**Background**

Data halls are moving to liquid-cooled servers. Operators need a floor-standing coolant distribution unit that stands in the rack row, pumps clean coolant to the servers and passes its heat to facility water without mixing the two. The servers cannot stop while it is serviced.

**Goals**

- Move 220 kW, with coolant leaving at most 6 K warmer than the facility water entering.
- Deliver 300 l/min with 1.5 bar left at the ports, with any one pump stopped.
- A pump can be replaced, or a filter cleaned, while cooling continues. Drawing a pump out takes at most 200 N.
- Hold back particles over 200 µm.
- Never exceed 7 bar on the coolant side, or supply coolant below the room's dew point.
- Top itself up from a reserve of at least 8 l.
- Catch 15 l of leakage and report it.
- Keep inside air within 15 K of the aisle.
- Doors open at least 95° and take 150 N at their free edge or handle.

**Constraints**

- Neighbouring racks are 2,000 mm high and 1,200 mm deep. Match both; handles and screen may project 25 mm, pipe ports 60 mm above the roof. The place is 800 mm wide.
- Access is from front and rear only, in 1,200 mm aisles. Cool air comes from the front and leaves at the rear.
- At most 800 kg filled; it rolls into place.
- Four roof ports: ISO 2852 clamp ferrules, 91 mm across, on 76.1 mm tube. Coolant is 25% propylene glycol. Facility water comes at up to 6 bar, and may reach 10 bar when shut in.
- Supply: one 400 V, 50 Hz three-phase feed. Each pump can be locked off without exposing live parts.
- 300 a year, at a works cost of at most €30,000.
- The maker is a sheet-metal and stainless pipework shop. There is no money for casting or moulding tools, and its welded frames come out 2 to 3 mm off.

---

**What the row asks for**

The neighbours close both sides, so everything that needs service must come out at the front or rear. I make the cabinet 720 wide, which leaves 40 on each side for rolling it in.

I size the coolant loop for 350 l/min. At about 23 kW per kelvin, 220 kW warms the coolant by 9.5 K. In the ports' 76.1 x 2.6 tube that flow runs at 1.48 m/s, so the same tube serves for the risers and branches.

**Two full-size pumps that pull forward**

Two half-size pumps would lose half the flow when one stops. I use two pumps of 350 l/min at 3 bar, one running and one waiting. Each has its own filter, check valve and two isolating valves.

A pump on its sled takes 688 of depth. Two in line need 1,376, more than the cabinet has, so they lie side by side in bays 246 wide, between posts 617 apart. They stand at the bottom, where about 53 kg can run onto a low trolley. The 85 kg exchanger rarely comes out, so it stands on a shelf above.

Telescopic slides would run more easily, but they cost more. I put HDPE runners round the edges of an 8 mm steel sled, in a folded steel bay with 0.5 play at each side and 1 above. One index plunger locks the sled and another ends its pull at 320.

Above the pump, a bellows takes up pipe errors. Its tie-rod nuts jack it up 10, so the pump slides out under it. The suction clamp stays captive on the bay.

**Pipes that open by hand**

Bolted DN65 flanges are 185 across. Four in a row need 740, while even an 800 cabinet has only about 697 between its posts. Clamp ferrules 91 across fit at a pitch of 170, and one wing nut opens each joint.

Headers and filter housings are 139.7 x 3 tube in 304. At 10 bar the plain wall carries 1.0 x 139.7 / (2 x 3) = 23 MPa. The branch openings are weaker and need a proof test.

The filter elements are 150 µm mesh, 88 across and 287 long with their stems, and slide out forward on welded rails. A 250 µm strainer guards the facility side of the exchanger.

**Pressure, dew and spilt coolant**

The loop starts from 1.5 bar warm, so it runs at 4.5 bar with the pump's 3. A relief valve lifts at 6. A second one, at 10 bar, guards the facility side when it is shut in. An expansion tank takes up swelling, and a small pump refills the loop from a 304 make-up tank.

A motorised valve throttles the facility water. The controller compares the supply temperature with a dew-point sensor in the stream of aisle air.

Underneath lies a 304 tray, 610 x 1,136 x 30, with a sensing cord. At 20 deep it would hold under 13 l. Its outlet is capped until the site connects a drain. The rear door ends 90 above the floor, so a drain hose can pass under it.

**A frame that may be 3 mm out**

The frame is 25 lengths of 50 x 3 S235 tube, one section throughout to keep sawing and stock cheap. I don't machine it after welding. Most joints absorb the error instead:

- The bays have 11 mm holes for M6 screws.
- The exchanger's M10 studs pass 18 mm holes under wide washers.
- The control box's two lower fixing holes are upright slots.
- The side panels are 2 longer than the frame and shimmed at one end. A frame 3 too long would still outgrow them by 1, so they must be lengthened, with shims to match.

**Electrics and air**

The control box hangs at the upper front with a closed top. A duct leads aisle air from two strips of holes in the door to its filter fans. The knobs of the disconnect and both pump breakers have bars of 48 x 10, which pass the cover's 50 x 11 slots only when off. A breaker can therefore be locked with the cover on.

Two door fans cool the rest. About 700 W at a 12 K rise needs 700 / (1.2 x 1,005 x 12) = 0.048 m³/s, far below the fans' free flow of 300 CFM each.

**Doors**

Each door is a 1.5 mm steel pan on three hidden hinges, 715 wide so that its hinged corner turns inside the cabinet's width. A slotted stay stops it at 105°.

The flat handle lifts 15° and turns a quarter turn, and its cam pulls the door onto soft foam. Die-casting is ruled out, so the handle is milled aluminium.

**How the shop makes it**

- Frame tubes are sawn, drilled and jig-welded, then powder coated with threads masked.
- The doors, with their many holes, and the box cover are turret-punched. Other sheet parts are laser-cut and folded, with one bend radius per piece where possible.
- Pipework is sawn or bent, drilled, welded and passivated. Threads stand clear of the seams.
- Bosses, lids and handle barrels are turned. Saddles are milled from PP.

Pumps, exchanger, valves, bellows, clamps, sensors, castors, switchgear, drives and screen are bought.

**Order of assembly**

1. Weld and coat the frame; fit rivet nuts, castors, tray and pump bays.
2. Fit the shelf, tanks and exchanger.
3. Clamp up headers, risers, port valves and filters.
4. Slide in the pumps, align the bays and fit the bellows. Pressure-test both loops.
5. Hang and wire the control box.
6. Fit side panels, then doors, then the roof.

**Check against the brief**

- **220 kW at 6 K:** to be tested. The exchanger is rated for 250 kW, but the temperature difference it needs for that must be confirmed.
- **300 l/min with 1.5 bar left:** to be tested. Exchanger, check valve and four butterfly valves take about 0.6 of the pump's 3 bar at 350 l/min, which leaves 0.9 for mesh and bends.
- **Service while running:** met for both pumps and their filters, since each branch has its own valves. Missed for the facility strainer: it has no bypass, so cooling stops while it is cleaned. It needs a shut-off valve on each side, a 10 bar relief valve between them, and a bypass with a valve and mesh of its own; room for them must be worked out.
- **200 N pull:** met, with a trolley. With a friction of 0.25 the level pull is 53 x 9.81 x 0.25 = 130 N. The grip is 74 above the runners' soles, so with 320 of runner still in the bay at the end stop, the pull peaks at 130 / (1 - 2 x 0.25 x 74 / 320) = 147 N. A pull of 400 would let the pump overhang the bay over roughly the last 80 mm; the lips would hold the sled down, and the pull would rise to about 215 N, or 250 N at the grip. So the trolley must take the weight before the end stop is lifted.
- **200 µm:** met, with 150 µm mesh.
- **7 bar:** to be tested. The relief valve is set at 6, but its rise at full flow is unknown. The header's valve can't relieve a pump branch that is shut off and not yet drained, so each filter housing has a 6 bar thermal relief valve of its own, whose outlet looks straight down past the pump bay into the tray. A 1 mm bleed hole in each check valve frees the coolant shut in behind it, and costs about 0.7 l/min through the idle pump.
- **Dew point:** to be tested with the control software.
- **8 l reserve:** met; 9.9 l lies above the suction tube's end. The automatic refill is still to be tried on the first unit.
- **15 l of leakage:** the volume is met, 607 x 1,136 x 28.5 = 19.7 l. The catching is partly missed: the tanks and the suction header reach about 350 from the middle and the tray only 305. For the tanks, a welded rim stands 6 high round each outer end of the shelf, so their drips run off its open middle, over the tray. Their feet end only 2 inside the shelf's sides, so the rim is 1.2 thick and stands outside the shelf, 2.6 from the side panels. Drips from the header's outer ends can still fall past the tray. They need drip plates that lead into it, and how these pass the saddles, which stand on the same rails, must be worked out. The sensing cord's alarm has yet to be proved with water.
- **15 K air rise:** to be tested; 12 K is worked out for the cabinet and about 13 K estimated for the control box.
- **Doors:** 105°, met. At the free edge, 150 N puts about 730 N on the stay, or roughly 105 MPa at the end of its slot; hinges and skin are to be tested. On the lever, 150 N against its closed stop loads the brass barrel's neck close to yield, so that is a weak spot to test, and a steel barrel must be worked out before release.
- **Size:** met; the cabinet is 720 x 1,200 x 2,000, closed handles project 17.6 and the screen 14, of the 25 allowed, and ports 42 of 60. Cable glands would stand 26 above the roof, where only the pipe ports may project. The control box's own glands hold and seal both cables, so a rubber collar glued under each roof hole is enough.
- **800 kg:** to be weighed; about 670 filled is estimated. Four castors of 250 carry that on an even floor. On an uneven one, two opposite castors could take about 335 each, which is too much. Castors for 800 / 2 = 400 each are needed. If they are taller than the present 82, their plates must move up between the base rails, as the tray has only 5 free above it.
- **Lock-off:** met for both pumps; each has a lockable breaker, worked from outside the closed cover. One 400 V three-phase feed serves the whole unit.
- **€30,000:** not costed. One frame section, plastic runners, untooled handles and bought fittings serve it. A priced parts list and the shop's hours for 300 a year are needed before release.

The outlet riser's flow meter has a short straight run and must be calibrated in place. The roof's 6 mm holes give its M5 screws only 0.5 each way, so the bosses under it must be jigged to the roof's own hole pattern.

**What comes next**

1. Work out the strainer's bypass, the header's drip plates, the stronger castors, the longer side panels and the steel handle barrel; the model below doesn't have these five yet.
2. Try them on the first unit, together with the sled's end stop, the branches' relief valves, the shelf's rim and the roof's collars, and finish the open tests above, before release.

design.py (build123d, millimetres) builds the pieces and their assembly, and ends with product, the parts list, where each made piece names the folder of its shop programs. Its other words: bodies: what moves as one, the first standing still; joins: how the copies of a body hold; joints: a tree, each at 0 in the pose drawn; stops: copies that meet at the end of a range; loops: pins that close a linkage; cables: drawn only; order: each copy with the way it comes from, and how far; show: about six seconds of the product at work; yearly: how many are made in a year; spec: the ratings, loads, sizes and flows of such a product; tools: tool points with their payload. Part 1 of 4:

FILE: design.py
"""Floor-standing liquid-to-liquid coolant distribution unit, 250 kW."""
from collections import defaultdict, namedtuple
from math import cos, radians, sin, tan

from build123d import *


# Cabinet
W, D, H = 720, 1200, 2000
SKIRT, DOOR_TOP, SIDE_TOP = 14, 1975, 1977  # lower and upper edges of the panels
HIP, HIP_ANGLE = 30, 35  # the roof's sloped rim
SIDE_T, SKIN, BOX_T, BRACKET, PLATE, HEAVY, CAP_T = 1.2, 1.5, 2, 3, 6, 8, 10  # gauges, which are also the inside radii of most short bends
DOOR_DEPTH, SIDE_FLANGE, SIDE_LIP = 21, 34, 16  # folded edges, with a door gap behind the front corners
DOOR_W = W - 5  # its hinged corner swings inside the cabinet's width
SHIM = 2  # a side panel is so much longer than the frame
PANEL_R = 4  # inside radius of the long folds
VENT_D, VENT_PITCH, VENT_COLUMNS = 7.5, (11.1, 11.6), 17
VENT_X, OCTAGON_Z, OCTAGON_FLAT, STRIP_Z, STRIP_ROWS = 147, 902, 7, (1457, 1625), 4
SCREEN_X, SCREEN_Z, BEZEL, BEZEL_T, GLASS, GLASS_UP = 174, 1538, (230, 160), 12, (174, 96), 6
WINDOW, SCREEN_FOAM, SCREEN_GAP, SCREEN_DEPTH, BRIDGE_SCREW = (212, 142), 3, 2, 40, 70  # panel cut-out, gasket free and squeezed, clamp
EXHAUST, EXHAUST_PITCH, EXHAUST_COUNT, EXHAUST_Z = (80, 8), (100, 16), (5, 10), (480, 1600)  # rear door slots
FAN_HOLES, FAN_FLANGE, STUD_HEAD = 170, 4, (14, 2)  # 225 frame fan on M4 weld screws
EARTH_X, EARTH_Z, LUG_REACH = -270, 1200, 22  # earth studs on doors and frame

# Swing handle, about the spindle's axis on the door's face
HUB_X, HUB_Z = 288.5, 1125
FLAT, BEVEL, BEVEL_ANGLE, ESCUTCHEON_T = (26, 154), 10, 30, 7
LEVER_W, LEVER_T, LEVER_TAIL = 25, 10, 13
GUIDE_X, GUIDE_W, GUIDE_T = 5, 6, 1.5  # the lit strip
HANDLE_Z = LEVER_TAIL - FLAT[1] / 2
LEVER_GAP = 0.6  # room for the coats
LEVER_Y = -ESCUTCHEON_T - LEVER_GAP
LIFT, PIN_IN, TONGUE, CLEVIS, CLEVIS_DEPTH = 15, 3.2, 6, (6.3, 20), 7.2  # the lever's pivot
NOSE, PEG_HOLE, FINGER = (-5, -90), 5, (10, 3)  # locking peg and finger relief
CATCH, MAGNET, MAGNET_SEAT = (-5, -122), (10, 4), 10.1  # two magnets keep the lever down with 15 N at its tip
WAVE = (18, 12.3, 0.6)  # the fitted wave washer, which a pull on the lever presses flat; its drag keeps the handle where it is left
LAMP_Z, LAMP_SLOT, LEVER_WINDOW, LAMPS, LAMP_PITCH = -72, 96, 4, 6, 16
BOARD, BOARD_T, BOARD_GAP, BOARD_SCREWS = (20, 116), 1.6, 3, [(-4, -34), (-4, -106)]
BARREL_THREAD, BARREL_AF, SPINDLE_D, COLLAR_D, COLLAR_T, SQUARE = 16, 19, 12, 14.6, 1.5, 8
CAM_Y, CAM_REACH, CAM_LEAD, CAM_TRAIL, CAM_HEEL, KEEPER_T = 35, 43, 9, 14, (6, 18), 4  # edges from the axis

# Hinges, stays and door stiffeners
PIVOT_IN, PIVOT_Y, HINGE_Z, SWING = 8, 8, (300, 1000, 1700), 105
HINGE_T, HINGE_PIN, HINGE_WASHER, STAY_PIN, STAY_BOSS = 10, 6, 1.6, (8, 4), 8
PIVOT = Vector(PIVOT_IN - DOOR_W / 2, PIVOT_Y)
RIB, RIB_WALL, RIB_X, SEAL = 20, 3, 315, (10, 6.5)  # soft open-cell foam, which a one-point latch can squeeze

# Frame
TUBE, TUBE_WALL, FACE_Y = 50, 3, 26
POST_X, POST_Y = W / 2 - SIDE_T - TUBE / 2, FACE_Y + TUBE / 2
CROSS, SIDE = 2 * POST_X - TUBE, D - 2 * POST_Y - TUBE
FOOT_Z, ROOF_BOSS = 90, 25
HEAD_Z = H - SKIN - ROOF_BOSS
BASE_Z, BEARER_Z, BRACE_Z, TOP_Z = FOOT_Z + TUBE / 2, 200, 1370, HEAD_Z - TUBE / 2
BEARER_Y, BRACE_Y, SHELF_Y = (POST_Y, 600), 418, (418, 668)
PANEL_SCREW_Z = (140, 720, 1300, 1880)
ROOF_SCREWS = [(x, y) for x in (-295, 295) for y in (POST_Y, BRACE_Y, D - POST_Y)]
CASTOR_AT, CASTOR_PLATE, CASTOR_HOLES, CASTOR_TOP = (280, 96), 120, 58, 5  # the wheels swivel inside the skirt
RIVET_NUTS = {4: (6, 8, 12), 5: (7, 9, 13), 6: (9, 11, 16)}  # body, countersunk head, length
WASHERS = {4: (8, 4.3, 0.5), 5: (10, 5.3, 0.6), 6: (11, 6.4, 0.7), 8: (13.5, 8.7, 2)}  # outside, bore, thickness
WIDE_WASHERS = {6: (18, 6.4, 1.6), 8: (21, 8.4, 4), 10: (40, 10.5, 4)}  # ISO 7093, DIN 7349, and one as wide as a rail's flat
STUD_HOLE, FOOT_SLOT, HANGER_SLOT = 18, (11, 6.6), (13, 7)  # play for the welded frame, at the exchanger, the tanks and the control box
TRAY, TRAY_OUTLET, OUTLET_D = (610, 1136, 30), Vector(92, 1050), 47.8  # ISO 228 G1 1/2
OUTLET_L, OUTLET_BORE, TAIL_D, TAIL_END = 36, 40, 45, Vector(0, 100, -50)  # an elbow leads back under the frame; its tail is capped, or takes the hose to the site's drain
RIB_Z = (BASE_Z, HEAD_Z - TUBE + RIB / 2)
STAY_DOOR, STAY_FRAME = Vector(-152, SKIN + RIB / 2), Vector(28, POST_Y)

# Pump bays
PUMP_X, PUMP_AXIS, PUMP_OUTLET, PUMP_FOOT = 145, 112, 130, 12
PUMP_BOLTS, PUMP_DRAIN = [(x, y) for x in (-80, 80) for y in (-460, -320)], (80, -75, -28)
PUMP_PLUG = Vector(120, -465, 0)
SLED_W, SLED_END, RUNNER, RUNNER_X, RUNNER_Y, RUNNER_PITCH = 228, 665, (3, 620, 12), 102, 350, 520  # a runner's cap, length and sole
BAY_W, BAY_Y, BAY_LIP, BAY_SCREW_X, PULL = 246, (20, 670), 16, 80, 320  # the pull ends while the pump still stands over the bay
BAY_HOLE = 11  # a bay shifts 2.5 each way, and it or the saddles are shimmed, until it is in line with its suction valve
PLUNGERS, PLUNGER_PIN, PLUNGER_LIFT = {"plunger": (40, 95), "end stop": (-60, 463)}, 6, 6  # one locks the sled in, the other ends its pull; both pass inside the bay's screws
JAW_SWING, SLED_R, HANDLE_W = 45, 10, 140
BAY_Z = BEARER_Z + TUBE / 2
SLED_Z = BAY_Z + BRACKET + RUNNER[2]

# Pipework, on ISO 2852 clamp ferrules
# The foam lagging of the facility water pipes, and the beads and grooves of the bought 91 faces, are left off
PIPE, PIPE_WALL, FLANGE, FERRULE = 76.1, 2.6, 91, 45
SHELL, SHELL_WALL, LID_FLANGE, LID_FERRULE, LID_T = 139.7, 3, 155, 28, 12
RIM, CONE, GAP = 2.85, 20, 2  # a ferrule's rim, the slope of its back, the squeezed gasket
LID_RIM, LID_GROOVE, LID_SPIGOT = 5.6, (146, 3), (133.2, 6)  # DIN 32676 ferrule 155, with the groove for the gasket's bead
BELLOWS, BELLOWS_LIFT, TIE_X = 130, 10, 62  # takes up the errors of a pump's branch; its nuts draw it clear of the pump
ELEMENT_D, FILTER_INLET, FILTER_RELIEF = 88, 90, 154
BORE = PIPE - 2 * PIPE_WALL
BRANCH, ELBOW, VALVE, CONTROL_VALVE = 100, 115, 90, 160  # a shell's axis to a branch's face; radius; lengths
REACH, NECK, ACTUATOR = ELBOW + FERRULE, 112, 70
BRANCH_TUBE, STUB_TUBE, FILTER_SHELL, OFFSET_ANGLE, BEND_R = 92, 60, (35, 300), 30, 152
G_D, G_PITCH, G_CORE, G_SEAL = 20.955, 1.814, 19.15, 2  # ISO 228 G1/2, with a bonded seal
BOSS_D, BOSS_H, SPIGOT, BOSS_THREAD = 30, 28, (24.8, 4), 15
UNION_D, UNION_BORE, UNION_FACE, UNION_COLLAR, UNION_L = 37.897, 13, 24, 4, 48  # a vent's union: its nut is ISO 228 G1 1/8
ROW_Y, PORT_PITCH = 900, 170
RETURN_X, SUPPLY_X, INLET_X, OUTLET_X = ((i - 1.5) * PORT_PITCH for i in range(4))
INTAKE_Y = ROW_Y - BRANCH - VALVE - 2 * GAP  # pump suction and check valve outlet
FILTER_Y = INTAKE_Y - VALVE - GAP
PUMP_REACH = INTAKE_Y - FILTER_Y + FILTER_INLET  # from a pump's suction face to its outlet
SUCTION_Z = SLED_Z + HEAVY + PUMP_AXIS
FILTER_Z = SUCTION_Z + PUMP_OUTLET + BELLOWS + 2 * GAP + BRANCH
SADDLE, SADDLE_T = SUCTION_Z - BAY_Z, 20
SHELF_Z = FILTER_Z + SADDLE + TUBE / 2
DECK_Z = SHELF_Z + TUBE / 2 + BRACKET
LOW_Z = FILTER_Z + BRANCH - FERRULE + BRANCH_TUBE + ELBOW  # the exchanger's ports
HIGH_Z = LOW_Z + 560
STUB = STUB_TUBE + 2 * FERRULE
VALVE_Z = HIGH_Z + BRANCH + STUB + 2 * GAP  # under the four port valves
RETURN_Z = SUCTION_Z + BRANCH + GAP + FERRULE
RETURN_TUBE = VALVE_Z - GAP - FERRULE - RETURN_Z
SUCTION_TUBE, SUCTION_SEAM, DISCHARGE_TUBE = 690, 210, 406
U_ROD, SHELL_LEG, PORT_LEG, STUD_X = 8, 205, 105, 50
STUD_L, VENT_Z = TUBE + 18, VALVE_Z - 72  # the coolant's high vents stand just under its port valves
PORT_RAIL_Y = ROW_Y - (PIPE + TUBE) / 2

# Shelf and tanks
SHELF_W, SHELF_D, SHELF_R = 710, 300, 10
SHELF_RIM = (280, 9)  # where its legs end, over the tray, and its height from the shelf's underside
TANK_D, TANK_H, TANK_X, TANK_Y, TANK_PORT = 200, 340, 250, sum(SHELF_Y) / 2, 40
EXPANSION_PORT = 100  # clear above the screw of the tank's foot
FILLER, LEVEL, TOP_UP, DIP_Y = (58, -30), (58, 30), (RETURN_X + TANK_X, 0), 35  # on the make-up tank's lid
LID_Z = BRACKET + TANK_H + PLATE
TOP_UP_Z, HOSE_RISE = DECK_Z + LID_Z + TANK_PORT, 100  # the rise gives the make-up hose its slack

# Control box, about the middle of its back's lower edge
BOX, BOX_LIP, BOX_Z, HANGER_X = (600, 250, 490), 24, 1410, 180
BOX_Y = BRACE_Y - TUBE / 2 - BRACKET
DRIVE_X, DRIVE_Z, DRIVE_HOLES = (-232, -122), 250, 280
DIN_X, DIN_Z, DIN_L = 110, (140, 370), 330  # EN 60715 rail, 35 x 7.5
SWITCH_X, GLAND, SIGNAL_GLAND, DATA_GLAND, GLAND_Y, MAINS_X, DATA_X, OUTGOING_X = 25, 32, 50, 20, -125, 25, 245, (-20, 60, 140)
INCOMING, OUTGOING = [(MAINS_X, GLAND), (DATA_X, DATA_GLAND)], list(zip(OUTGOING_X, (GLAND, GLAND, SIGNAL_GLAND)))
COLLARS = {"Mains collar": (48, 16, 6), "Data collar": (36, 8, 6)}  # under the roof's cable holes: outside, bore, height
BREAKER_X = (95, 160, 217)  # a pump each, and the controls
KNOB_X, KNOB_HUB, KNOB_BAR = (SWITCH_X, *BREAKER_X[:2]), 20, (48, 10)  # a knob's bar passes the cover only when it is off
KNOB_HOLE, KNOB_SLOT = KNOB_HUB + 1, (KNOB_BAR[0] + 2, KNOB_BAR[1] + 1)
GRILLE, GRILLE_HOLE, INLETS, OUTLETS = 150, 125, [(-VENT_X, z) for z in (88, 243)], [(-177, 408), (150, 140)]  # filter fans and outlet filters
DUCT, DUCT_Z, DUCT_FOAM = (210, 320), 165, (12, 10, 7)  # leads room air from the door's strips to the filter fans; its seal: width, free, squeezed
ROOM_SENSOR, COVER_GAP = (-57, DUCT_Z), 4.5
COVER_SCREWS = [(x, z) for x in (-285, 285) for z in (60, BOX[2] - 60)]

LEFT, RIGHT, FRONT, BACK, UP, DOWN = (Vector(v) for v in ((-1, 0, 0), (1, 0, 0), (0, -1, 0), (0, 1, 0), (0, 0, 1), (0, 0, -1)))
CUT, SIDES = Mode.SUBTRACT, (-1, 1)
Drill = namedtuple("Drill", "at way d depth pitch nut", defaults=[0, 0])  # tapped if it has a pitch, countersunk if it takes a rivet nut


def at(point, way=UP, x=None):
    return Location(Plane(point, x_dir=x, z_dir=way))


def bar(d, start, way, length, mode=Mode.ADD):
    with Locations(at(start, way)):
        Cylinder(d / 2, length, align=(Align.CENTER, Align.CENTER, Align.MIN), mode=mode)


def block(x, y, z, mode=Mode.ADD):
    with Locations((x[0], y[0], z[0])):
        Box(x[1] - x[0], y[1] - y[0], z[1] - z[0], align=Align.MIN, mode=mode)


def drill(holes):
    for hole in holes:
        bar(hole.d, hole.at, hole.way, hole.depth, CUT)
        if hole.nut:
            head = RIVET_NUTS[hole.nut][1] / 2
            add(turned((0, 0), (head, 0), (0, head)).moved(at(hole.at, hole.way)), mode=CUT)


def nut_hole(point, way, size, wall):
    return Drill(Vector(point), way, RIVET_NUTS[size][0], wall, nut=size)


def turned(*profile, arc=360):
    with BuildPart() as piece:
        with BuildSketch(Plane.XZ):
            Polygon(*profile, align=None)
        revolve(axis=Axis.Z, revolution_arc=arc)
    return piece.part


def ring(outer, inner, length, start=0):
    return turned((inner / 2, start), (outer / 2, start), (outer / 2, start + length), (inner / 2, start + length))


def stepped(*steps, start=0):
    """Diameters and lengths, stacked up the axis."""
    with BuildPart() as piece:
        for d, length in steps:
            bar(d, (0, 0, start), UP, length)
            start += length
    return piece.part


def folded(plane, middle, t, length, radius=None):
    """Sheet folded along its middle line, the same length to both sides of the plane."""
    with BuildPart() as piece:
        with BuildSketch(plane):
            with BuildLine():
                FilletPolyline(*middle, radius=(radius or t) + t / 2)
            trace(line_width=t)
        extrude(amount=length / 2, both=True)
    return piece.part


def channel(plane, width, depth, t, length, radius=None):
    x = (width - t) / 2
    return folded(plane, [(-x, depth), (-x, t / 2), (x, t / 2), (x, depth)], t, length, radius)


# ---------------------------------------------------------------- frame
def through(points, way, d):
    return [Drill(Vector(p) - way * TUBE / 2, way, d, TUBE) for p in points]


def nutted(points, way, size=6):
    return [nut_hole(Vector(p) - way * TUBE / 2, way, size, TUBE_WALL) for p in points]


def legs(middles, d):
    return [x + s * (d + U_ROD) / 2 for x in middles for s in SIDES]


WELD_VENT = [Drill((0, 0, -TUBE / 2), UP, 5, TUBE_WALL)]
TUBES = {  # axis, length, side, wall, holes
    "Post": ("Z", HEAD_Z - FOOT_Z, TUBE, TUBE_WALL, nutted([(0, 0, z - (HEAD_Z + FOOT_Z) / 2) for z in PANEL_SCREW_Z], BACK, 5)),
    "Side rail": ("Y", SIDE, TUBE, TUBE_WALL, WELD_VENT),
    "Header rail": ("Y", SIDE, TUBE, TUBE_WALL, through([(0, y - D / 2, 0) for y in legs([ROW_Y], SHELL)], DOWN, 9)),
    "Base rail": ("X", CROSS, TUBE, TUBE_WALL, WELD_VENT),
    "Top rail": ("X", CROSS, TUBE, TUBE_WALL, [Drill((STAY_FRAME.X, 0, -TUBE / 2), UP, 7, TUBE_WALL)]),
    "Pump bearer": ("X", CROSS, TUBE, TUBE_WALL, nutted([(a * PUMP_X + b * BAY_SCREW_X, 0, 0) for a in SIDES for b in SIDES], DOWN)),
    "Shelf bearer": ("X", CROSS, TUBE, TUBE_WALL, through([(x, 0, 0) for x in legs([-PUMP_X, PUMP_X], SHELL)], DOWN, 9)
                     + nutted([(s * TANK_X, 0, 0) for s in SIDES], DOWN)),
    "Brace rail": ("X", CROSS, TUBE, TUBE_WALL, through([(s * STUD_X, 0, 0) for s in SIDES], BACK, STUD_HOLE) + nutted([(s * HANGER_X, 0, 0) for s in SIDES], BACK)),
    "Port rail": ("X", CROSS, TUBE, TUBE_WALL, through([(x, 0, 0) for x in legs([RETURN_X, SUPPLY_X, INLET_X, OUTLET_X], PIPE)], BACK, 9)),
    "Door upright": ("Z", RIB_Z[1] - RIB_Z[0] + RIB, RIB, RIB_WALL, []),
    "Door rail": ("X", 2 * RIB_X - RIB, RIB, RIB_WALL, [Drill((STAY_DOOR.X, 0, -RIB / 2), UP, 7, RIB_WALL)]),
}


def make_tube(name):
    axis, length, side, wall, holes = TUBES[name]
    with BuildPart() as tube:
        with BuildSketch({"X": Plane.YZ, "Y": Plane.ZX, "Z": Plane.XY}[axis]):
            RectangleRounded(side, side, wall + 2)
            RectangleRounded(side - 2 * wall, side - 2 * wall, 2, mode=CUT)
        extrude(amount=length / 2, both=True)
        drill(holes)
    return tube.part


CASTOR_TAPS = [Drill((a * CASTOR_HOLES / 2, b * CASTOR_HOLES / 2, 0), UP, 6, HEAVY, 1) for a in SIDES for b in SIDES]


def make_castor_plate():
    with BuildPart() as plate:
        with BuildSketch():
            RectangleRounded(CASTOR_PLATE, CASTOR_PLATE, 5)
        extrude(amount=HEAVY)
        drill(CASTOR_TAPS)
    return plate.part


ROOF_TAP, STAY_TAP = Drill((0, 0, 0), UP, 5, ROOF_BOSS, 0.8), Drill((0, 0, 0), UP, 6, STAY_BOSS, 1)


def make_tapped_boss(tap):
    with BuildPart() as boss:
        bar(16, (0, 0, 0), UP, tap.depth)
        drill([tap])
    return boss.part


def make_tray():
    with BuildPart() as tray:
        add(channel(Plane.XZ, TRAY[0], TRAY[2], SKIN, TRAY[1]))
        bar(OUTLET_D + 0.7, TRAY_OUTLET + FRONT * D / 2, UP, SKIN, CUT)
    return tray.part


def make_tray_end():
    with BuildPart() as end:
        with BuildSketch(Plane.XZ) as face:
            Rectangle(TRAY[0], TRAY[2], align=(Align.CENTER, Align.MIN))
            fillet(face.vertices().group_by(Axis.Y)[0], 2 * SKIN)
        extrude(amount=SKIN)
    return end.part


# ---------------------------------------------------------------- panels and doors
def make_side_panel():
    length, edge = D - 2 * FACE_Y + 2 * SIDE_T + SHIM, SKIRT + SIDE_T + PANEL_R
    with BuildPart() as panel:
        add(channel(Plane((0, -SHIM / 2, (SIDE_TOP + edge) / 2), BACK, UP), length, SIDE_FLANGE, SIDE_T, SIDE_TOP - edge, PANEL_R))
        add(folded(Plane.XZ.offset(SHIM / 2), [(-SIDE_LIP, SKIRT + SIDE_T / 2), (-SIDE_T / 2, SKIRT + SIDE_T / 2), (-SIDE_T / 2, FOOT_Z)], SIDE_T, length - 2 * (SIDE_T + PANEL_R), PANEL_R))
        with BuildSketch(Plane.XZ), Locations(*[(POST_X - W / 2, z) for z in PANEL_SCREW_Z]):
            SlotOverall(9, 6, rotation=90)
        extrude(amount=D / 2, both=True, mode=CUT)
        for z in HINGE_Z:  # notches for the hinge leaves
            block((-SIDE_FLANGE, -18), (0, D / 2), (z - 9, z + HINGE_T + 9), CUT)
    return panel.part


def make_roof():
    slope = radians(HIP_ANGLE)
    inset = HIP + 2 * SKIN * tan(slope / 2)  # from the eave to the start of the bend
    fall = (inset - 2 * SKIN * sin(slope)) / cos(slope)
    with BuildPart() as roof:
        block((inset - W / 2, W / 2 - inset), (inset - D / 2, D / 2 - inset), (-SKIN, 0))
        for out, span, length in ((FRONT, D, W), (BACK, D, W), (LEFT, W, D), (RIGHT, W, D)):
            knee, along = Axis(out * (span / 2 - inset) + DOWN * 2 * SKIN, UP.cross(out)), length / 2 - inset
            with BuildSketch(Plane(knee.position, knee.direction, out)):
                with Locations((0, 1.5 * SKIN)):
                    Rectangle(2 * along, SKIN)
            revolve(axis=knee, revolution_arc=HIP_ANGLE)
            normal = UP.rotate(knee, HIP_ANGLE)
            with BuildSketch(Plane(knee.position + normal * SKIN, knee.direction, normal)):  # mitred hip
                Polygon((-along, 0), (SKIN - length / 2, -fall), (length / 2 - SKIN, -fall), (along, 0), align=None)
            extrude(amount=SKIN)
        with BuildSketch():  # ports, cable entries and screws
            with Locations((0, ROW_Y - D / 2)), GridLocations(PORT_PITCH, 0, 4, 1):
                Circle(FLANGE / 2 + 2)
            for x, d in INCOMING:
                with Locations((x, BOX_Y + GLAND_Y - D / 2)):
                    Circle(d / 2 + 0.25)
            with Locations(*[(x, y - D / 2) for x, y in ROOF_SCREWS]):
                Circle(3)
        extrude(amount=-SKIN, mode=CUT)
    return roof.part

def vent_rows():
    """The front door's rows of holes: x of the middle, z, count."""
    half = VENT_COLUMNS // 2
    octagons = [(s * VENT_X, OCTAGON_Z + j * VENT_PITCH[1], min(VENT_COLUMNS, OCTAGON_FLAT + 2 * (half - abs(j)))) for s in SIDES for j in range(-half, half + 1)]
    return octagons + [(-VENT_X, z + (j - (STRIP_ROWS - 1) / 2) * VENT_PITCH[1], VENT_COLUMNS) for z in STRIP_Z for j in range(STRIP_ROWS)]


def door_pan(openings, foot=SKIRT):
    height, z = DOOR_TOP - foot, (DOOR_TOP + foot) / 2
    with BuildPart() as door:
        add(channel(Plane.XY.offset(z), DOOR_W, DOOR_DEPTH, SKIN, height - 2 * (SKIN + PANEL_R), PANEL_R))
        add(channel(Plane((0, 0, z), DOWN, RIGHT), height, DOOR_DEPTH, SKIN, DOOR_W - 2 * (SKIN + PANEL_R), PANEL_R))
        with BuildSketch(Plane((HUB_X, 0, HUB_Z), RIGHT, FRONT)):  # under the escutcheon
            Circle(BARREL_THREAD / 2 + 0.25)
            with Locations(*BOARD_SCREWS):
                Circle(2.25)
            with Locations((GUIDE_X, LAMP_Z)):
                SlotOverall(LAMP_SLOT, GUIDE_W, rotation=90)
        extrude(amount=-SKIN, mode=CUT)
        add(openings, mode=CUT)
    return door.part


def make_front_door():
    with BuildPart() as vent:
        bar(VENT_D, (0, 0, 0), BACK, SKIN)
    with BuildPart() as window, Locations((SCREEN_X, 0, SCREEN_Z)):
        Box(WINDOW[0], 2 * SKIN, WINDOW[1])
    return door_pan([window.part] + [Pos(x + (i - (n - 1) / 2) * VENT_PITCH[0], 0, z) * vent.part for x, z, n in vent_rows() for i in range(n)])

def make_rear_door():  # ends level with the frame, so that it swings over the drain hose
    with BuildPart() as slot:
        with BuildSketch(Plane.XZ):
            SlotOverall(*EXHAUST)
        extrude(amount=-SKIN)
    return door_pan([Pos(spot.position.X, 0, z + spot.position.Y) * slot.part for z in EXHAUST_Z for spot in GridLocations(*EXHAUST_PITCH, *EXHAUST_COUNT)], FOOT_Z)


SEALS = {"Upright seal": RIB_Z[1] - RIB_Z[0] + SEAL[0], "Cross seal": 2 * RIB_X - SEAL[0], "Cover seal": BOX[0] - 4}


def make_seal(name):
    with BuildPart() as seal:
        Box(*SEAL, SEALS[name], align=(Align.CENTER, Align.MIN, Align.CENTER))
    return seal.part


def make_screen_gasket():
    with BuildPart() as gasket:
        with BuildSketch(Plane.XZ):
            RectangleRounded(BEZEL[0] + 2, BEZEL[1] + 2, 2)
            RectangleRounded(*WINDOW, 1, mode=CUT)
        extrude(amount=SCREEN_FOAM)
    return gasket.part


def make_screen_clamp():  # its legs bear on the door
    with BuildPart() as bridge:
        add(channel(Plane.XY, WINDOW[0] + 20, SCREEN_DEPTH - SCREEN_GAP - SKIN + BOX_T, BOX_T, 100))
        drill([Drill((s * BRIDGE_SCREW, 0, 0), BACK, 5.5, BOX_T) for s in SIDES])
    return bridge.part


LEAF_BORE = [Drill((0, 0, HINGE_T), DOWN, HINGE_PIN, HINGE_T)]


def make_hinge_leaf():  # a goose neck that the door's edge swings into
    eye, root = PIVOT_IN - SKIN - 1, FACE_Y - PIVOT_Y
    with BuildPart() as leaf:
        with BuildSketch() as face:
            Polygon((0, -eye), (23, -eye), (23, root), (16, root), (16, 1.5), (0, 1.5), align=None)
            fillet(face.vertices().filter_by(lambda v: v.X > 0 and v.Y < root), 3)
            Circle(eye)
        extrude(amount=HINGE_T)
        drill(LEAF_BORE)
    return leaf.part


LUG_BORE = [Drill((0, 0, PLATE), DOWN, HINGE_PIN + 0.5, PLATE)]


def make_hinge_lug():
    with BuildPart() as lug:
        with BuildSketch() as face:
            with Locations((SKIN - PIVOT_IN, SKIN - PIVOT_Y)):
                Rectangle(24, 16, align=Align.MIN)
            fillet(face.vertices(), PANEL_R)
        extrude(amount=PLATE)
        drill(LUG_BORE)
    return lug.part


def stay_span(angle):
    return STAY_FRAME - PIVOT - (STAY_DOOR - PIVOT).rotate(Axis.Z, -angle)


def make_stay():  # the end of its slot stops the door
    shut, full = stay_span(0).length - 3, stay_span(SWING).length - 0.2
    with BuildPart() as stay:
        with BuildSketch():
            SlotCenterPoint((full / 2, 0), (0, 0), 18)
            Circle(STAY_PIN[0] / 2 + 0.2, mode=CUT)
            SlotCenterPoint(((shut + full) / 2, 0), (full, 0), STAY_PIN[0] + 0.4, mode=CUT)
        extrude(amount=BRACKET)
    return stay.part


# ---------------------------------------------------------------- swing handle
ESCUTCHEON_TAPS = [Drill((0, 0, 0), FRONT, BARREL_THREAD, ESCUTCHEON_T, 1)] + [Drill((x, 0, z), FRONT, 4, ESCUTCHEON_T, 0.7) for x, z in BOARD_SCREWS]


def make_escutcheon():
    land = ESCUTCHEON_T - BEVEL * tan(radians(BEVEL_ANGLE))
    with BuildPart() as plate:
        with BuildSketch(Plane.XZ), Locations((0, HANDLE_Z)):
            Rectangle(FLAT[0] + 2 * BEVEL, FLAT[1] + 2 * BEVEL)
        extrude(amount=land)
        extrude(plate.faces().sort_by(Axis.Y)[0], amount=ESCUTCHEON_T - land, taper=90 - BEVEL_ANGLE)
        with BuildSketch(Plane.XZ):  # light window and peg hole
            with Locations((GUIDE_X, LAMP_Z)):
                SlotOverall(LAMP_SLOT, GUIDE_W, rotation=90)
            with Locations(NOSE):
                Circle(PEG_HOLE / 2)
        extrude(amount=ESCUTCHEON_T, mode=CUT)
        drill(ESCUTCHEON_TAPS + [Drill((CATCH[0], -ESCUTCHEON_T, CATCH[1]), BACK, MAGNET_SEAT, MAGNET[1])])
    return plate.part


HEEL_Z = PIN_IN * tan(radians(LIFT / 2)) + LEVER_GAP / sin(radians(LIFT))
TAIL_RELIEF = (LEVER_TAIL - HEEL_Z) * tan(radians(LIFT))
LEVER_END, PEG_DEPTH = LEVER_TAIL - FLAT[1], 6
LEVER_PIVOT = Drill((-LEVER_W / 2, -PIN_IN, 0), RIGHT, 3, LEVER_W)


def make_lever():  # stands proud of the escutcheon so that it can turn
    with BuildPart() as lever:
        with BuildSketch(Plane.YZ):  # the sloped tail lands on the escutcheon and ends the lift
            Polygon((-LEVER_T, LEVER_END), (-FINGER[1], LEVER_END), (0, LEVER_END + FINGER[0]), (0, HEEL_Z), (-TAIL_RELIEF, LEVER_TAIL), (-LEVER_T, LEVER_TAIL), align=None)
        extrude(amount=LEVER_W / 2, both=True)
        block((GUIDE_X - GUIDE_W / 2, GUIDE_X + GUIDE_W / 2), (-LEVER_T, GUIDE_T - LEVER_T), (LEVER_END, LEVER_TAIL), CUT)
        with BuildSketch(Plane.XZ):
            SlotOverall(CLEVIS[1], CLEVIS[0], rotation=90)
        extrude(amount=CLEVIS_DEPTH, mode=CUT)
        with BuildSketch(Plane.XZ), Locations((GUIDE_X, LAMP_Z)):
            SlotOverall(LAMP_SLOT, LEVER_WINDOW, rotation=90)
        extrude(amount=LEVER_T, mode=CUT)
        drill([LEVER_PIVOT, Drill((NOSE[0], 0, NOSE[1]), FRONT, 4, PEG_DEPTH), Drill((CATCH[0], 0, CATCH[1]), FRONT, MAGNET_SEAT, MAGNET[1])])
    return lever.part


def make_light_guide():
    with BuildPart() as guide:
        with BuildSketch(Plane.XZ):
            Rectangle(GUIDE_W - 0.2, FLAT[1])
        extrude(amount=GUIDE_T)
    return guide.part


def make_light_board():  # its lamps look through the door
    with BuildPart() as board:
        with BuildSketch():
            with Locations((0, LAMP_Z)):
                RectangleRounded(*BOARD, 2)
            with Locations(*BOARD_SCREWS):
                Circle(2.15, mode=CUT)
        extrude(amount=BOARD_T)
    return board.part


BARREL_NOSE, BARREL_L = ESCUTCHEON_T + SKIN - COLLAR_T, CAM_Y - SKIN - WAVE[2]


def make_barrel():  # screws into the escutcheon and clamps the door
    with BuildPart() as barrel:
        with BuildSketch():
            RegularPolygon(BARREL_AF / 2, 6, major_radius=False)
        extrude(amount=-BARREL_L)
        add(stepped((BARREL_THREAD - 1.6, SKIN), (BARREL_THREAD, BARREL_NOSE - SKIN)))
        chamfer(barrel.edges().group_by(Axis.Z)[-1], 0.7)
        bar(SPINDLE_D, (0, 0, -BARREL_L), UP, BARREL_L + BARREL_NOSE, CUT)
    return barrel.part


SPINDLE_L, SQUARE_L, TONGUE_H = CAM_Y + ESCUTCHEON_T - COLLAR_T, PLATE - 0.2, COLLAR_T + LEVER_GAP + 6.2
SPINDLE_PIN = COLLAR_T + LEVER_GAP + PIN_IN
SPINDLE_HOLES = [Drill((-TONGUE / 2, 0, SPINDLE_PIN), RIGHT, 3.1, TONGUE), Drill((0, 0, -SPINDLE_L - SQUARE_L), UP, 4, 11, 0.7)]


def make_spindle():
    r, collar, end = SPINDLE_D / 2 - 0.03, COLLAR_D / 2, -SPINDLE_L - SQUARE_L
    with BuildPart() as spindle:
        add(turned((0, -SPINDLE_L), (r, -SPINDLE_L), (r, 0), (collar, 0), (collar, TONGUE_H - 3), (collar - 3, TONGUE_H), (0, TONGUE_H)))
        block((-SQUARE / 2, SQUARE / 2), (-SQUARE / 2, SQUARE / 2), (end, -SPINDLE_L))
        for x in (-collar - TONGUE / 2, TONGUE / 2):
            block((x, x + collar), (-collar, collar), (COLLAR_T - 0.1, TONGUE_H), CUT)
        drill(SPINDLE_HOLES)
    return spindle.part


def make_cam():  # its heel meets the stop when shut, its arm when open
    x, top = CAM_HEEL
    with BuildPart() as cam:
        with BuildSketch(Plane.XZ) as face:
            Polygon((-CAM_TRAIL, -CAM_REACH), (CAM_LEAD, -CAM_REACH), (CAM_LEAD, x), (x, CAM_LEAD), (x, top), (-x, top), (-x, CAM_LEAD), (-CAM_TRAIL, 0), align=None)
            fillet(face.vertices(), 1.5)
            Rectangle(SQUARE + 0.15, SQUARE + 0.15, mode=CUT)
        extrude(amount=-PLATE)
    return cam.part


def make_cam_stop():  # stands on the door's skin and against its upright
    rib, tip, top = RIB_X - RIB / 2 - HUB_X, 3 - CAM_REACH, CAM_Y + PLATE
    with BuildPart() as stop:
        with BuildSketch():
            Polygon((tip, SKIN), (rib, SKIN), (rib, SKIN + RIB), (-CAM_HEEL[0], CAM_Y - 3), (-CAM_HEEL[0], top), (tip, top), align=None)
        extrude(amount=HEAVY)
    return stop.part


def make_keeper():  # with a ramp that draws the door in
    y = -KEEPER_T / 2
    return folded(Plane.XY, [(0, y), (-32, y), (-50, y - 18 * tan(radians(15)))], KEEPER_T, 24)


# ---------------------------------------------------------------- pump bays
CLAMP_PIN, CLAMP_W = FLANGE / 2 + 17, 18  # the suction clamp stays captive: it hinges on the bay's tab
TAB_Y = INTAKE_Y + (GAP - CLAMP_W) / 2 - 0.1
JAW_PIN = Vector(0, TAB_Y, SADDLE - CLAMP_PIN)
JAW_STOPS = [JAW_PIN + UP.rotate(Axis.Y, s * JAW_SWING) * CLAMP_PIN + DOWN * (FLANGE / 2 + 8 + 5) for s in SIDES]
BAY_TAPS = [Drill(JAW_PIN, FRONT, 5, BRACKET, 0.8)] + [Drill(stop, FRONT, 6, BRACKET, 1) for stop in JAW_STOPS]
RUNNER_H = RUNNER[2] + HEAVY + RUNNER[0]


def make_pump_bay():
    x, top = (BAY_W - BRACKET) / 2, 1.5 * BRACKET + RUNNER_H + 1
    lip, floor, (stop_x, stop_y) = BAY_W / 2 - BAY_LIP, BRACKET / 2, PLUNGERS["end stop"]
    with BuildPart() as bay:
        add(folded(Plane.XZ.offset(-sum(BAY_Y) / 2), [(-lip, top), (-x, top), (-x, floor), (x, floor), (x, top), (lip, top)], BRACKET, BAY_Y[1] - BAY_Y[0]))
        add(folded(Plane.YZ, [(BAY_Y[1], floor), (TAB_Y - floor, floor), (TAB_Y - floor, JAW_PIN.Z + 9)], BRACKET, 116))
        with BuildSketch():  # both leave the sled 3 of overtravel, so that the pump always reaches its suction gasket
            with Locations(PLUNGERS["plunger"]):
                Circle(PLUNGER_PIN / 2 + 3)
            with Locations((stop_x, stop_y + (3 - PULL) / 2)):
                SlotOverall(PULL + PLUNGER_PIN + 3, PLUNGER_PIN + 3, rotation=90)
        extrude(amount=BRACKET, mode=CUT)
        drill(BAY_TAPS + [Drill((s * BAY_SCREW_X, y, 0), UP, BAY_HOLE, BRACKET) for s in SIDES for y in BEARER_Y])
    return bay.part


RUNNER_SCREWS = [(a * RUNNER_X, RUNNER_Y + b * RUNNER_PITCH / 2) for a in SIDES for b in SIDES]
SLED_TAPS = ([Drill((x, INTAKE_Y + y, HEAVY), DOWN, 8, HEAVY, 1.25) for x, y in PUMP_BOLTS]
             + [Drill((x, y, HEAVY), DOWN, 5, HEAVY, 0.8) for x, y in RUNNER_SCREWS] + [Drill((x, y, HEAVY), DOWN, 12, HEAVY, 1.5) for x, y in PLUNGERS.values()])


def make_sled():
    y, z, knee = FACE_Y - HEAVY / 2, HEAVY / 2, FACE_Y + SLED_R
    with BuildPart() as sled:
        add(folded(Plane.YZ, [(y, 90), (y, z), (POST_Y, z)], HEAVY, HANDLE_W, SLED_R))
        block((-SLED_W / 2, SLED_W / 2), (knee, SLED_END), (-HEAVY, 2 * HEAVY), CUT)
        block((-SLED_W / 2, SLED_W / 2), (knee, SLED_END), (0, HEAVY))
        with Locations(*[(s * (HANDLE_W + HEAVY) / 2, knee, z) for s in SIDES]):  # bend reliefs
            Box(HEAVY, 2 * HEAVY, HEAVY, mode=CUT)
        with BuildSketch(Plane.XZ.offset(-FACE_Y)), Locations((0, 62)):  # grip
            SlotOverall(110, 30)
        extrude(amount=HEAVY, mode=CUT)
        drill(SLED_TAPS)
    return sled.part


def runner_section():
    """A wear profile round the sled's edge, so that only plastic rubs on the bay's floor, wall and lip."""
    edge, out, sole, cap = SLED_W / 2 - RUNNER_X, BAY_W / 2 - BRACKET - 0.5 - RUNNER_X, RUNNER[2], RUNNER[2] + HEAVY
    return [(-10, 3), (-7, 0), (out - 3, 0), (out, 3), (out, RUNNER_H - 2), (out - 2, RUNNER_H), (5, RUNNER_H), (5, cap), (edge, cap), (edge, sole), (-10, sole)]


RUNNER_HOLE, RUNNER_SINK, RUNNER_SLIP = 5.5, 13.2, 11  # one screw holds a runner, and the other rides in a slot as the plastic swells and shrinks


def make_runner():
    with BuildPart() as runner:
        with BuildSketch(Plane.XZ):
            Polygon(*runner_section(), align=None)
        extrude(amount=RUNNER[1] / 2, both=True)
        with Locations(at((0, -RUNNER_PITCH / 2, 0), DOWN)):
            CounterSinkHole(RUNNER_HOLE / 2, RUNNER_SINK / 2, counter_sink_angle=90)
        for width, depth, taper in ((RUNNER_HOLE, RUNNER[2], 0), (RUNNER_SINK, (RUNNER_SINK - RUNNER_HOLE) / 2, 45)):
            with BuildSketch(), Locations((0, RUNNER_PITCH / 2)):
                SlotCenterToCenter(RUNNER_SLIP, width, rotation=90)
            extrude(amount=depth, taper=taper, mode=CUT)
    return runner.part


# ---------------------------------------------------------------- pipework
Tube = namedtuple("Tube", "d wall start end branches bosses", defaults=[(), ()])  # branches and bosses: place on the axis, way out
AROUND = [RIGHT.rotate(Axis.Z, a) for a in (25, 90, 155)]
PIPES = {  # headers lie with their +x toward the pumps and their -y up
    "Suction header": Tube(SHELL, SHELL_WALL, -SUCTION_TUBE / 2, SUCTION_SEAM, [(-PUMP_X, RIGHT), (PUMP_X, RIGHT), (RETURN_X, FRONT)], [(0, FRONT), (0, BACK)]),
    "Header spool": Tube(SHELL, SHELL_WALL, SUCTION_SEAM, SUCTION_TUBE / 2, (), [(TANK_X, FRONT)]),
    "Discharge header": Tube(SHELL, SHELL_WALL, -DISCHARGE_TUBE / 2, DISCHARGE_TUBE / 2, [(-PUMP_X, RIGHT), (PUMP_X, RIGHT), (SUPPLY_X, FRONT)], [(10, FRONT), (80, FRONT), (150, FRONT), (0, BACK)]),
    "Filter shell": Tube(SHELL, SHELL_WALL, *FILTER_SHELL, [(FILTER_INLET, RIGHT)], [(FILTER_INLET, LEFT), (240, BACK), (270, RIGHT), (FILTER_RELIEF, BACK)]),
    "Strainer shell": Tube(SHELL, SHELL_WALL, *FILTER_SHELL, [(REACH, RIGHT)], [(REACH, LEFT), (240, BACK), (60, RIGHT), (240, FRONT)]),
    "Return riser": Tube(PIPE, PIPE_WALL, 0, RETURN_TUBE, (), [(500, BACK), (1000, BACK), (VENT_Z - RETURN_Z, FRONT), (TOP_UP_Z + HOSE_RISE - RETURN_Z, FRONT)]),
    "Supply riser": Tube(PIPE, PIPE_WALL, 0, VALVE_Z - GAP - REACH - HIGH_Z, (), [(46, way) for way in AROUND] + [(VENT_Z - HIGH_Z - ELBOW, FRONT)]),
    "Branch tube": Tube(PIPE, PIPE_WALL, 0, BRANCH_TUBE),
    "Stub tube": Tube(PIPE, PIPE_WALL, 0, STUB_TUBE),
}
SOCKET_D, BOSS_HOLE = PIPE + 0.2, 25


def boss_holes(d, bosses, x=0):
    return [Drill(Vector(x, 0, z) + way * d / 2, -way, BOSS_HOLE, 8) for z, way in bosses]


def make_pipe(name):
    pipe = PIPES[name]
    with BuildPart() as tube:
        add(ring(pipe.d, pipe.d - 2 * pipe.wall, pipe.end - pipe.start, pipe.start))
        drill([Drill((0, 0, z), way, SOCKET_D, pipe.d) for z, way in pipe.branches] + boss_holes(pipe.d, pipe.bosses))
    return tube.part


SLANT = UP.rotate(Axis.Y, OFFSET_ANGLE)
OUTLET_PATH = [SLANT * ELBOW, SLANT * (PORT_PITCH / SLANT.X), Vector(PORT_PITCH, 0, VALVE_Z - CONTROL_VALVE - 2 * GAP - FERRULE - LOW_Z)]
OUTLET_BOSSES = [(440, BACK), (520, BACK), (400, AROUND[2]), (370, BACK)]  # all below the strainer's temperature sensor, which draws out over them


def swept(path, radius, outer, inner=0):
    with BuildPart() as piece:
        with BuildLine() as line:
            FilletPolyline(*path, radius=radius)
        with BuildSketch(Plane(line.line @ 0, z_dir=line.line % 0)):
            Circle(outer / 2)
            if inner:
                Circle(inner / 2, mode=CUT)
        sweep()
    return piece.part


def make_outlet_riser():
    with BuildPart() as tube:
        add(swept(OUTLET_PATH, BEND_R, PIPE, BORE))
        drill(boss_holes(PIPE, OUTLET_BOSSES, PORT_PITCH))
    return tube.part


def make_end_plate(hole=0):
    return ring(SHELL, hole, CAP_T)


def rim(flange):
    return LID_RIM if flange == LID_FLANGE else RIM


def cone_height(flange, r):
    return rim(flange) + (flange / 2 - r) * tan(radians(CONE))


LID_PROFILE = [(LID_FLANGE / 2, 0), (LID_FLANGE / 2, LID_RIM), (SHELL / 2, cone_height(LID_FLANGE, SHELL / 2)), (SHELL / 2, LID_T - 1), (SHELL / 2 - 1, LID_T)]
SPIGOT_PROFILE = [(LID_SPIGOT[0] / 2 - 1, -LID_SPIGOT[1]), (LID_SPIGOT[0] / 2, 1 - LID_SPIGOT[1]), (LID_SPIGOT[0] / 2, 0)]


def grooved(face):
    with BuildPart() as piece:
        add(face)
        Torus(LID_GROOVE[0] / 2, LID_GROOVE[1] / 2, mode=CUT)
    return piece.part


def make_filter_lid():
    return grooved(turned((0, -LID_SPIGOT[1]), *SPIGOT_PROFILE, *LID_PROFILE, (0, LID_T)))


def make_element_guide():  # four of these rails lead the element onto its spigot and carry it
    rail, wall, start, end = ELEMENT_D / 2 + 1, SHELL / 2 - SHELL_WALL, FILTER_SHELL[0] + 10, FILTER_SHELL[1] - 5
    with BuildPart() as guide:
        with BuildSketch(Plane.XZ):
            Polygon((rail, start), (wall, start), (wall, start + 15), (rail + 7, start + 15), (rail + 7, end - 40), (wall, end - 40), (wall, end), (wall - 3, end), (rail, end - 40), align=None)
        extrude(amount=BRACKET / 2, both=True)
    return guide.part

def make_boss():
    bore, r, spigot = G_CORE / 2, BOSS_D / 2, SPIGOT[0] / 2
    return turned((bore, -SPIGOT[1]), (spigot, -SPIGOT[1]), (spigot, 0), (r, 0), (r, BOSS_H - 1), (r - 1, BOSS_H), (G_D / 2, BOSS_H), (G_D / 2, BOSS_H - BOSS_THREAD), (bore, BOSS_H - BOSS_THREAD))


SADDLE_EAR = 14
SADDLE_HOLES = [Drill((x, SADDLE_EAR - SADDLE, 0), FRONT, 9, SADDLE_EAR) for x in legs([0], SHELL)]


def make_saddle():
    with BuildPart() as saddle:
        with BuildSketch() as face:
            with Locations((0, -SADDLE)):
                Rectangle(120, SADDLE - 45, align=(Align.CENTER, Align.MIN))
                Rectangle(176, SADDLE_EAR, align=(Align.CENTER, Align.MIN))
            fillet(face.vertices().group_by(Axis.Y)[1].sort_by(Axis.X)[1:3], 6)
            Circle(SHELL / 2, mode=CUT)
        extrude(amount=SADDLE_T / 2, both=True)
        drill(SADDLE_HOLES)
    return saddle.part


# ---------------------------------------------------------------- shelf and tanks
def make_shelf():
    with BuildPart() as shelf:
        with BuildSketch():
            RectangleRounded(SHELF_W, SHELF_D, SHELF_R)
            with Locations(*[(s * TANK_X, y - TANK_Y) for s in SIDES for y in SHELF_Y]):
                SlotOverall(*FOOT_SLOT, rotation=90, mode=CUT)
            with Locations(*[(x, SHELF_Y[0] - TANK_Y) for x in legs([-PUMP_X, PUMP_X], SHELL)]):
                Circle(4.5, mode=CUT)
        extrude(amount=BRACKET)
    return shelf.part


def make_shelf_rim():  # round one end of the shelf, so that drips leave by its open middle
    x, y = (SHELF_W + SIDE_T) / 2, (SHELF_D + SIDE_T) / 2
    return folded(Plane.XY.offset(SHELF_RIM[1] / 2), [(SHELF_RIM[0], -y), (x, -y), (x, y), (SHELF_RIM[0], y)], SIDE_T, SHELF_RIM[1], SHELF_R)


TANK_BOSS = [(20, FRONT.rotate(Axis.Z, 30))]  # the tank is filled and emptied here, by a hose from the front


def make_tank_shell():
    with BuildPart() as shell:
        add(ring(TANK_D, TANK_D - 2 * SKIN, TANK_H))
        drill(boss_holes(TANK_D, TANK_BOSS))
    return shell.part

def make_tank_bottom():
    span = SHELF_Y[1] - SHELF_Y[0]
    with BuildPart() as bottom:
        with BuildSketch():
            Circle(TANK_D / 2 + 3)
            SlotCenterToCenter(span, 30, rotation=90)
            with GridLocations(0, span, 1, 2):
                SlotOverall(*FOOT_SLOT, rotation=90, mode=CUT)
        extrude(amount=BRACKET)
    return bottom.part


TANK_TAPS = [Drill((*point, PLATE), DOWN, d, PLATE, pitch) for point, d, pitch in ((FILLER, 24, 1), (LEVEL, 16, 1), *(((TOP_UP[0], s * 70), 5, 0.8) for s in SIDES))]


def make_tank_lid():
    with BuildPart() as lid:
        bar(TANK_D, (0, 0, 0), UP, PLATE)
        drill(TANK_TAPS + [Drill((TOP_UP[0], DIP_Y, 0), UP, 11, PLATE)])
    return lid.part


# ---------------------------------------------------------------- control box
GEAR_SCREWS = [(x, DRIVE_Z + s * DRIVE_HOLES / 2) for x in DRIVE_X for s in SIDES] + [(DIN_X + s * (DIN_L / 2 - 10), z) for z in DIN_Z for s in SIDES]
BOX_HOLES = [nut_hole((x, y, z), BACK, 4, BOX_T) for y, screws in ((-BOX_T, GEAR_SCREWS), (-BOX[1], COVER_SCREWS)) for x, z in screws]


def make_control_box():
    x, lip, front, back = (BOX[0] - BOX_T) / 2, BOX[0] / 2 - BOX_LIP, BOX_T / 2 - BOX[1], -BOX_T / 2
    with BuildPart() as box:
        add(folded(Plane.XY.offset(BOX[2] / 2), [(-lip, front), (-x, front), (-x, back), (x, back), (x, front), (lip, front)], BOX_T, BOX[2]))
        drill(BOX_HOLES)
    return box.part


def make_box_end(glands):
    with BuildPart() as end:
        with BuildSketch():
            RectangleRounded(BOX[0], BOX[1], 2 * BOX_T, align=(Align.CENTER, Align.MAX))
            for x, d in glands:
                with Locations((x, GLAND_Y)):
                    Circle(d / 2 + 0.25, mode=CUT)
        extrude(amount=BOX_T)
    return end.part


def make_box_cover():
    with BuildPart() as cover:
        add(channel(Plane((0, -SKIN, BOX[2] / 2), DOWN, RIGHT), BOX[2] + 2 * (BOX_T + COVER_GAP + SKIN), 16, SKIN, BOX[0]))
        with BuildSketch(Plane.XZ):
            with Locations(*INLETS, *OUTLETS):
                Rectangle(GRILLE_HOLE, GRILLE_HOLE)
            with Locations(*[(x, DIN_Z[1]) for x in KNOB_X]):
                Circle(KNOB_HOLE / 2)
                Rectangle(*KNOB_SLOT)
            with Locations(ROOM_SENSOR):
                Circle(6.25)
            with Locations(*COVER_SCREWS):
                Circle(2.5)
        extrude(amount=SKIN, mode=CUT)
    return cover.part


DUCT_L = BOX_Y - BOX[1] - 2 * SKIN - DUCT_FOAM[2]


def make_duct_half():
    return channel(Plane((-DUCT[0] / 2, -DUCT_L / 2, 0), DOWN, FRONT), DUCT[1], DUCT[0] / 2, SKIN, DUCT_L)


def make_duct_seal():
    with BuildPart() as seal:
        with BuildSketch(Plane.XZ):
            RectangleRounded(*(size - SKIN + DUCT_FOAM[0] for size in DUCT), 8)
            RectangleRounded(*(size - SKIN - DUCT_FOAM[0] for size in DUCT), 2, mode=CUT)
        extrude(amount=-DUCT_FOAM[1])
    return seal.part


def make_hanger():
    with BuildPart() as hanger:
        with BuildSketch(Plane.XZ):
            RectangleRounded(30, TOP_Z - BRACE_Z + 30, 5)
            with Locations((0, (TOP_Z - BRACE_Z) / 2)):
                Circle(HANGER_SLOT[1] / 2, mode=CUT)
            with Locations((0, (BRACE_Z - TOP_Z) / 2)):
                SlotOverall(*HANGER_SLOT, rotation=90, mode=CUT)
        extrude(amount=-BRACKET)
    return hanger.part


# ---------------------------------------------------------------- bought parts
HEADS = {"ISO4762": {6: (10, 6), 8: (13, 8)}, "ISO7380": {4: (7.6, 2.2), 5: (9.5, 2.75), 6: (10.5, 3.3)}}
NUTS = {4: (7, 5), 5: (8, 6.2), 6: (10, 5.2), 8: (13, 9.2), 10: (16, 11.4), 12: (18, 6), DATA_GLAND: (26, 6), GLAND: (39, 6), SIGNAL_GLAND: (60, 6), OUTLET_D: (60, 8)}


def make_screw(kind, d, length):
    if kind == "ISO10642":
        return turned((0, -length), (d / 2, -length), (d / 2, -0.62 * d), (1.12 * d, 0), (0, 0))
    across, high = HEADS[kind][d]
    top = across / 2 if kind == "ISO4762" else 0.4 * d
    return turned((0, -length), (d / 2, -length), (d / 2, 0), (across / 2, 0), (across / 2, 0.3 * high), (top, high), (0, high))


def hexagon(af, height, z=0):
    with BuildPart() as piece:
        with BuildSketch(Plane.XY.offset(z)):
            RegularPolygon(af / 2, 6, major_radius=False)
        extrude(amount=height)
    return piece.part


def make_nut(d):
    with BuildPart() as nut:
        add(hexagon(*NUTS[d]))
        Hole(d / 2)
    return nut.part


def make_rivet_nut(d):  # without the bulge that setting it raises behind the wall
    body, head, length = RIVET_NUTS[d]
    return turned((d / 2, -length), (body / 2, -length), (body / 2, (body - head) / 2), (head / 2, 0), (d / 2, 0))


def make_gland(d, bore):
    with BuildPart() as gland:
        add([stepped((d, 10), (d + 2, 22), start=-10), hexagon(NUTS[d][0], 6), hexagon(d + 4, 12, 14)])
        Hole(bore / 2)
    return gland.part


def make_earth_lug():
    with BuildPart() as lug:
        bar(12, (0, 0, 0), UP, 1)
        block((0, 13), (-2.5, 2.5), (0, 1))
        bar(6, (LUG_REACH, 0, 2), LEFT, 10)
        Hole(3.2)
    return lug.part


def make_plunger():
    with BuildPart() as plunger:
        add([stepped((12, 17), start=-17), hexagon(14, 14)])
        Hole(3.05)
    return plunger.part


def make_castor():  # one piece, with its foot wound down
    high = FOOT_Z - HEAVY
    with BuildPart() as castor:
        block((-36.5, 36.5), (-36.5, 36.5), (-CASTOR_TOP, 0))
        add(turned((0, -CASTOR_TOP), (0, -high), (24, -high), (24, 8 - high), (8, 10 - high), (8, -45), (28, -42), (30, -CASTOR_TOP)))
        bar(50, (-12, 34, 29 - high), RIGHT, 24)
        drill([hole._replace(way=DOWN, d=7) for hole in CASTOR_TAPS])
    return castor.part


def make_ferrule(d=PIPE, wall=PIPE_WALL, flange=FLANGE, length=FERRULE):
    return turned((d / 2 - wall, 0), (flange / 2, 0), (flange / 2, rim(flange)), (d / 2, cone_height(flange, d / 2)), (d / 2, length), (d / 2 - wall, length))


def make_gasket(bore=BORE, flange=FLANGE):  # its lip grips the rim of one ferrule
    r, t = flange / 2, 0.6 * GAP
    return turned((bore / 2, -t), (r - 1, -t), (r - 1, -3), (r + 1.2, -3), (r + 1.2, t), (bore / 2, t))


def make_lid_gasket():
    with BuildPart() as gasket:
        add(make_gasket(SHELL - 2 * SHELL_WALL, LID_FLANGE))
        with Locations(*[(0, 0, s * GAP / 2) for s in SIDES]):
            Torus(LID_GROOVE[0] / 2, LID_GROOVE[1] / 2 - 0.1)
    return gasket.part


def make_clamp_half(gate, d=PIPE, flange=FLANGE):
    inner, root, outer, w, s = d / 2 + 3, flange / 2 + 1.4, flange / 2 + 8, CLAMP_W / 2 + rim(flange) - RIM, -1 if gate else 1
    mouth, floor, pin = (GAP / 2 + cone_height(flange, inner)), (GAP / 2 + cone_height(flange, root)), flange / 2 + 17
    with BuildPart() as half:
        add(Rot(0, 0, 181 if gate else 1) * turned((inner, w), (inner, mouth), (root, floor), (root, -floor), (inner, -mouth), (inner, -w), (outer, -w), (outer, w), arc=178))
        knuckle = (0.05, w) if gate else (-w, -0.05)
        bar(14, (-pin, 0, knuckle[0]), UP, knuckle[1] - knuckle[0])
        block((-pin, 3 - outer), sorted((s, 7 * s)), knuckle)
        block((outer - 3, pin + 8), sorted((0, 10 * s)), (-8, 8))
        bar(6.1, (-pin, 0, -w), UP, 2 * w, CUT)
        if gate:  # wing nut
            bar(14, (pin, -10, 0), FRONT, 12)
            block((pin - 2, pin + 2), (-34, -20), (-16, 16))
    return half.part


def make_elbow():
    with BuildPart() as elbow:
        with BuildSketch(Plane.YZ.offset(ELBOW)):
            Circle(PIPE / 2)
            Circle(BORE / 2, mode=CUT)
        revolve(axis=Axis((ELBOW, 0, ELBOW), BACK), revolution_arc=90)
    return elbow.part


def valve_body(length, belly):
    half = [(52, belly / 2), (PIPE / 2, belly / 2), (PIPE / 2, length / 2 - cone_height(FLANGE, PIPE / 2)), (FLANGE / 2, length / 2 - RIM), (FLANGE / 2, length / 2), (BORE / 2, length / 2)]
    return turned(*half, *[(r, -z) for r, z in reversed(half)])
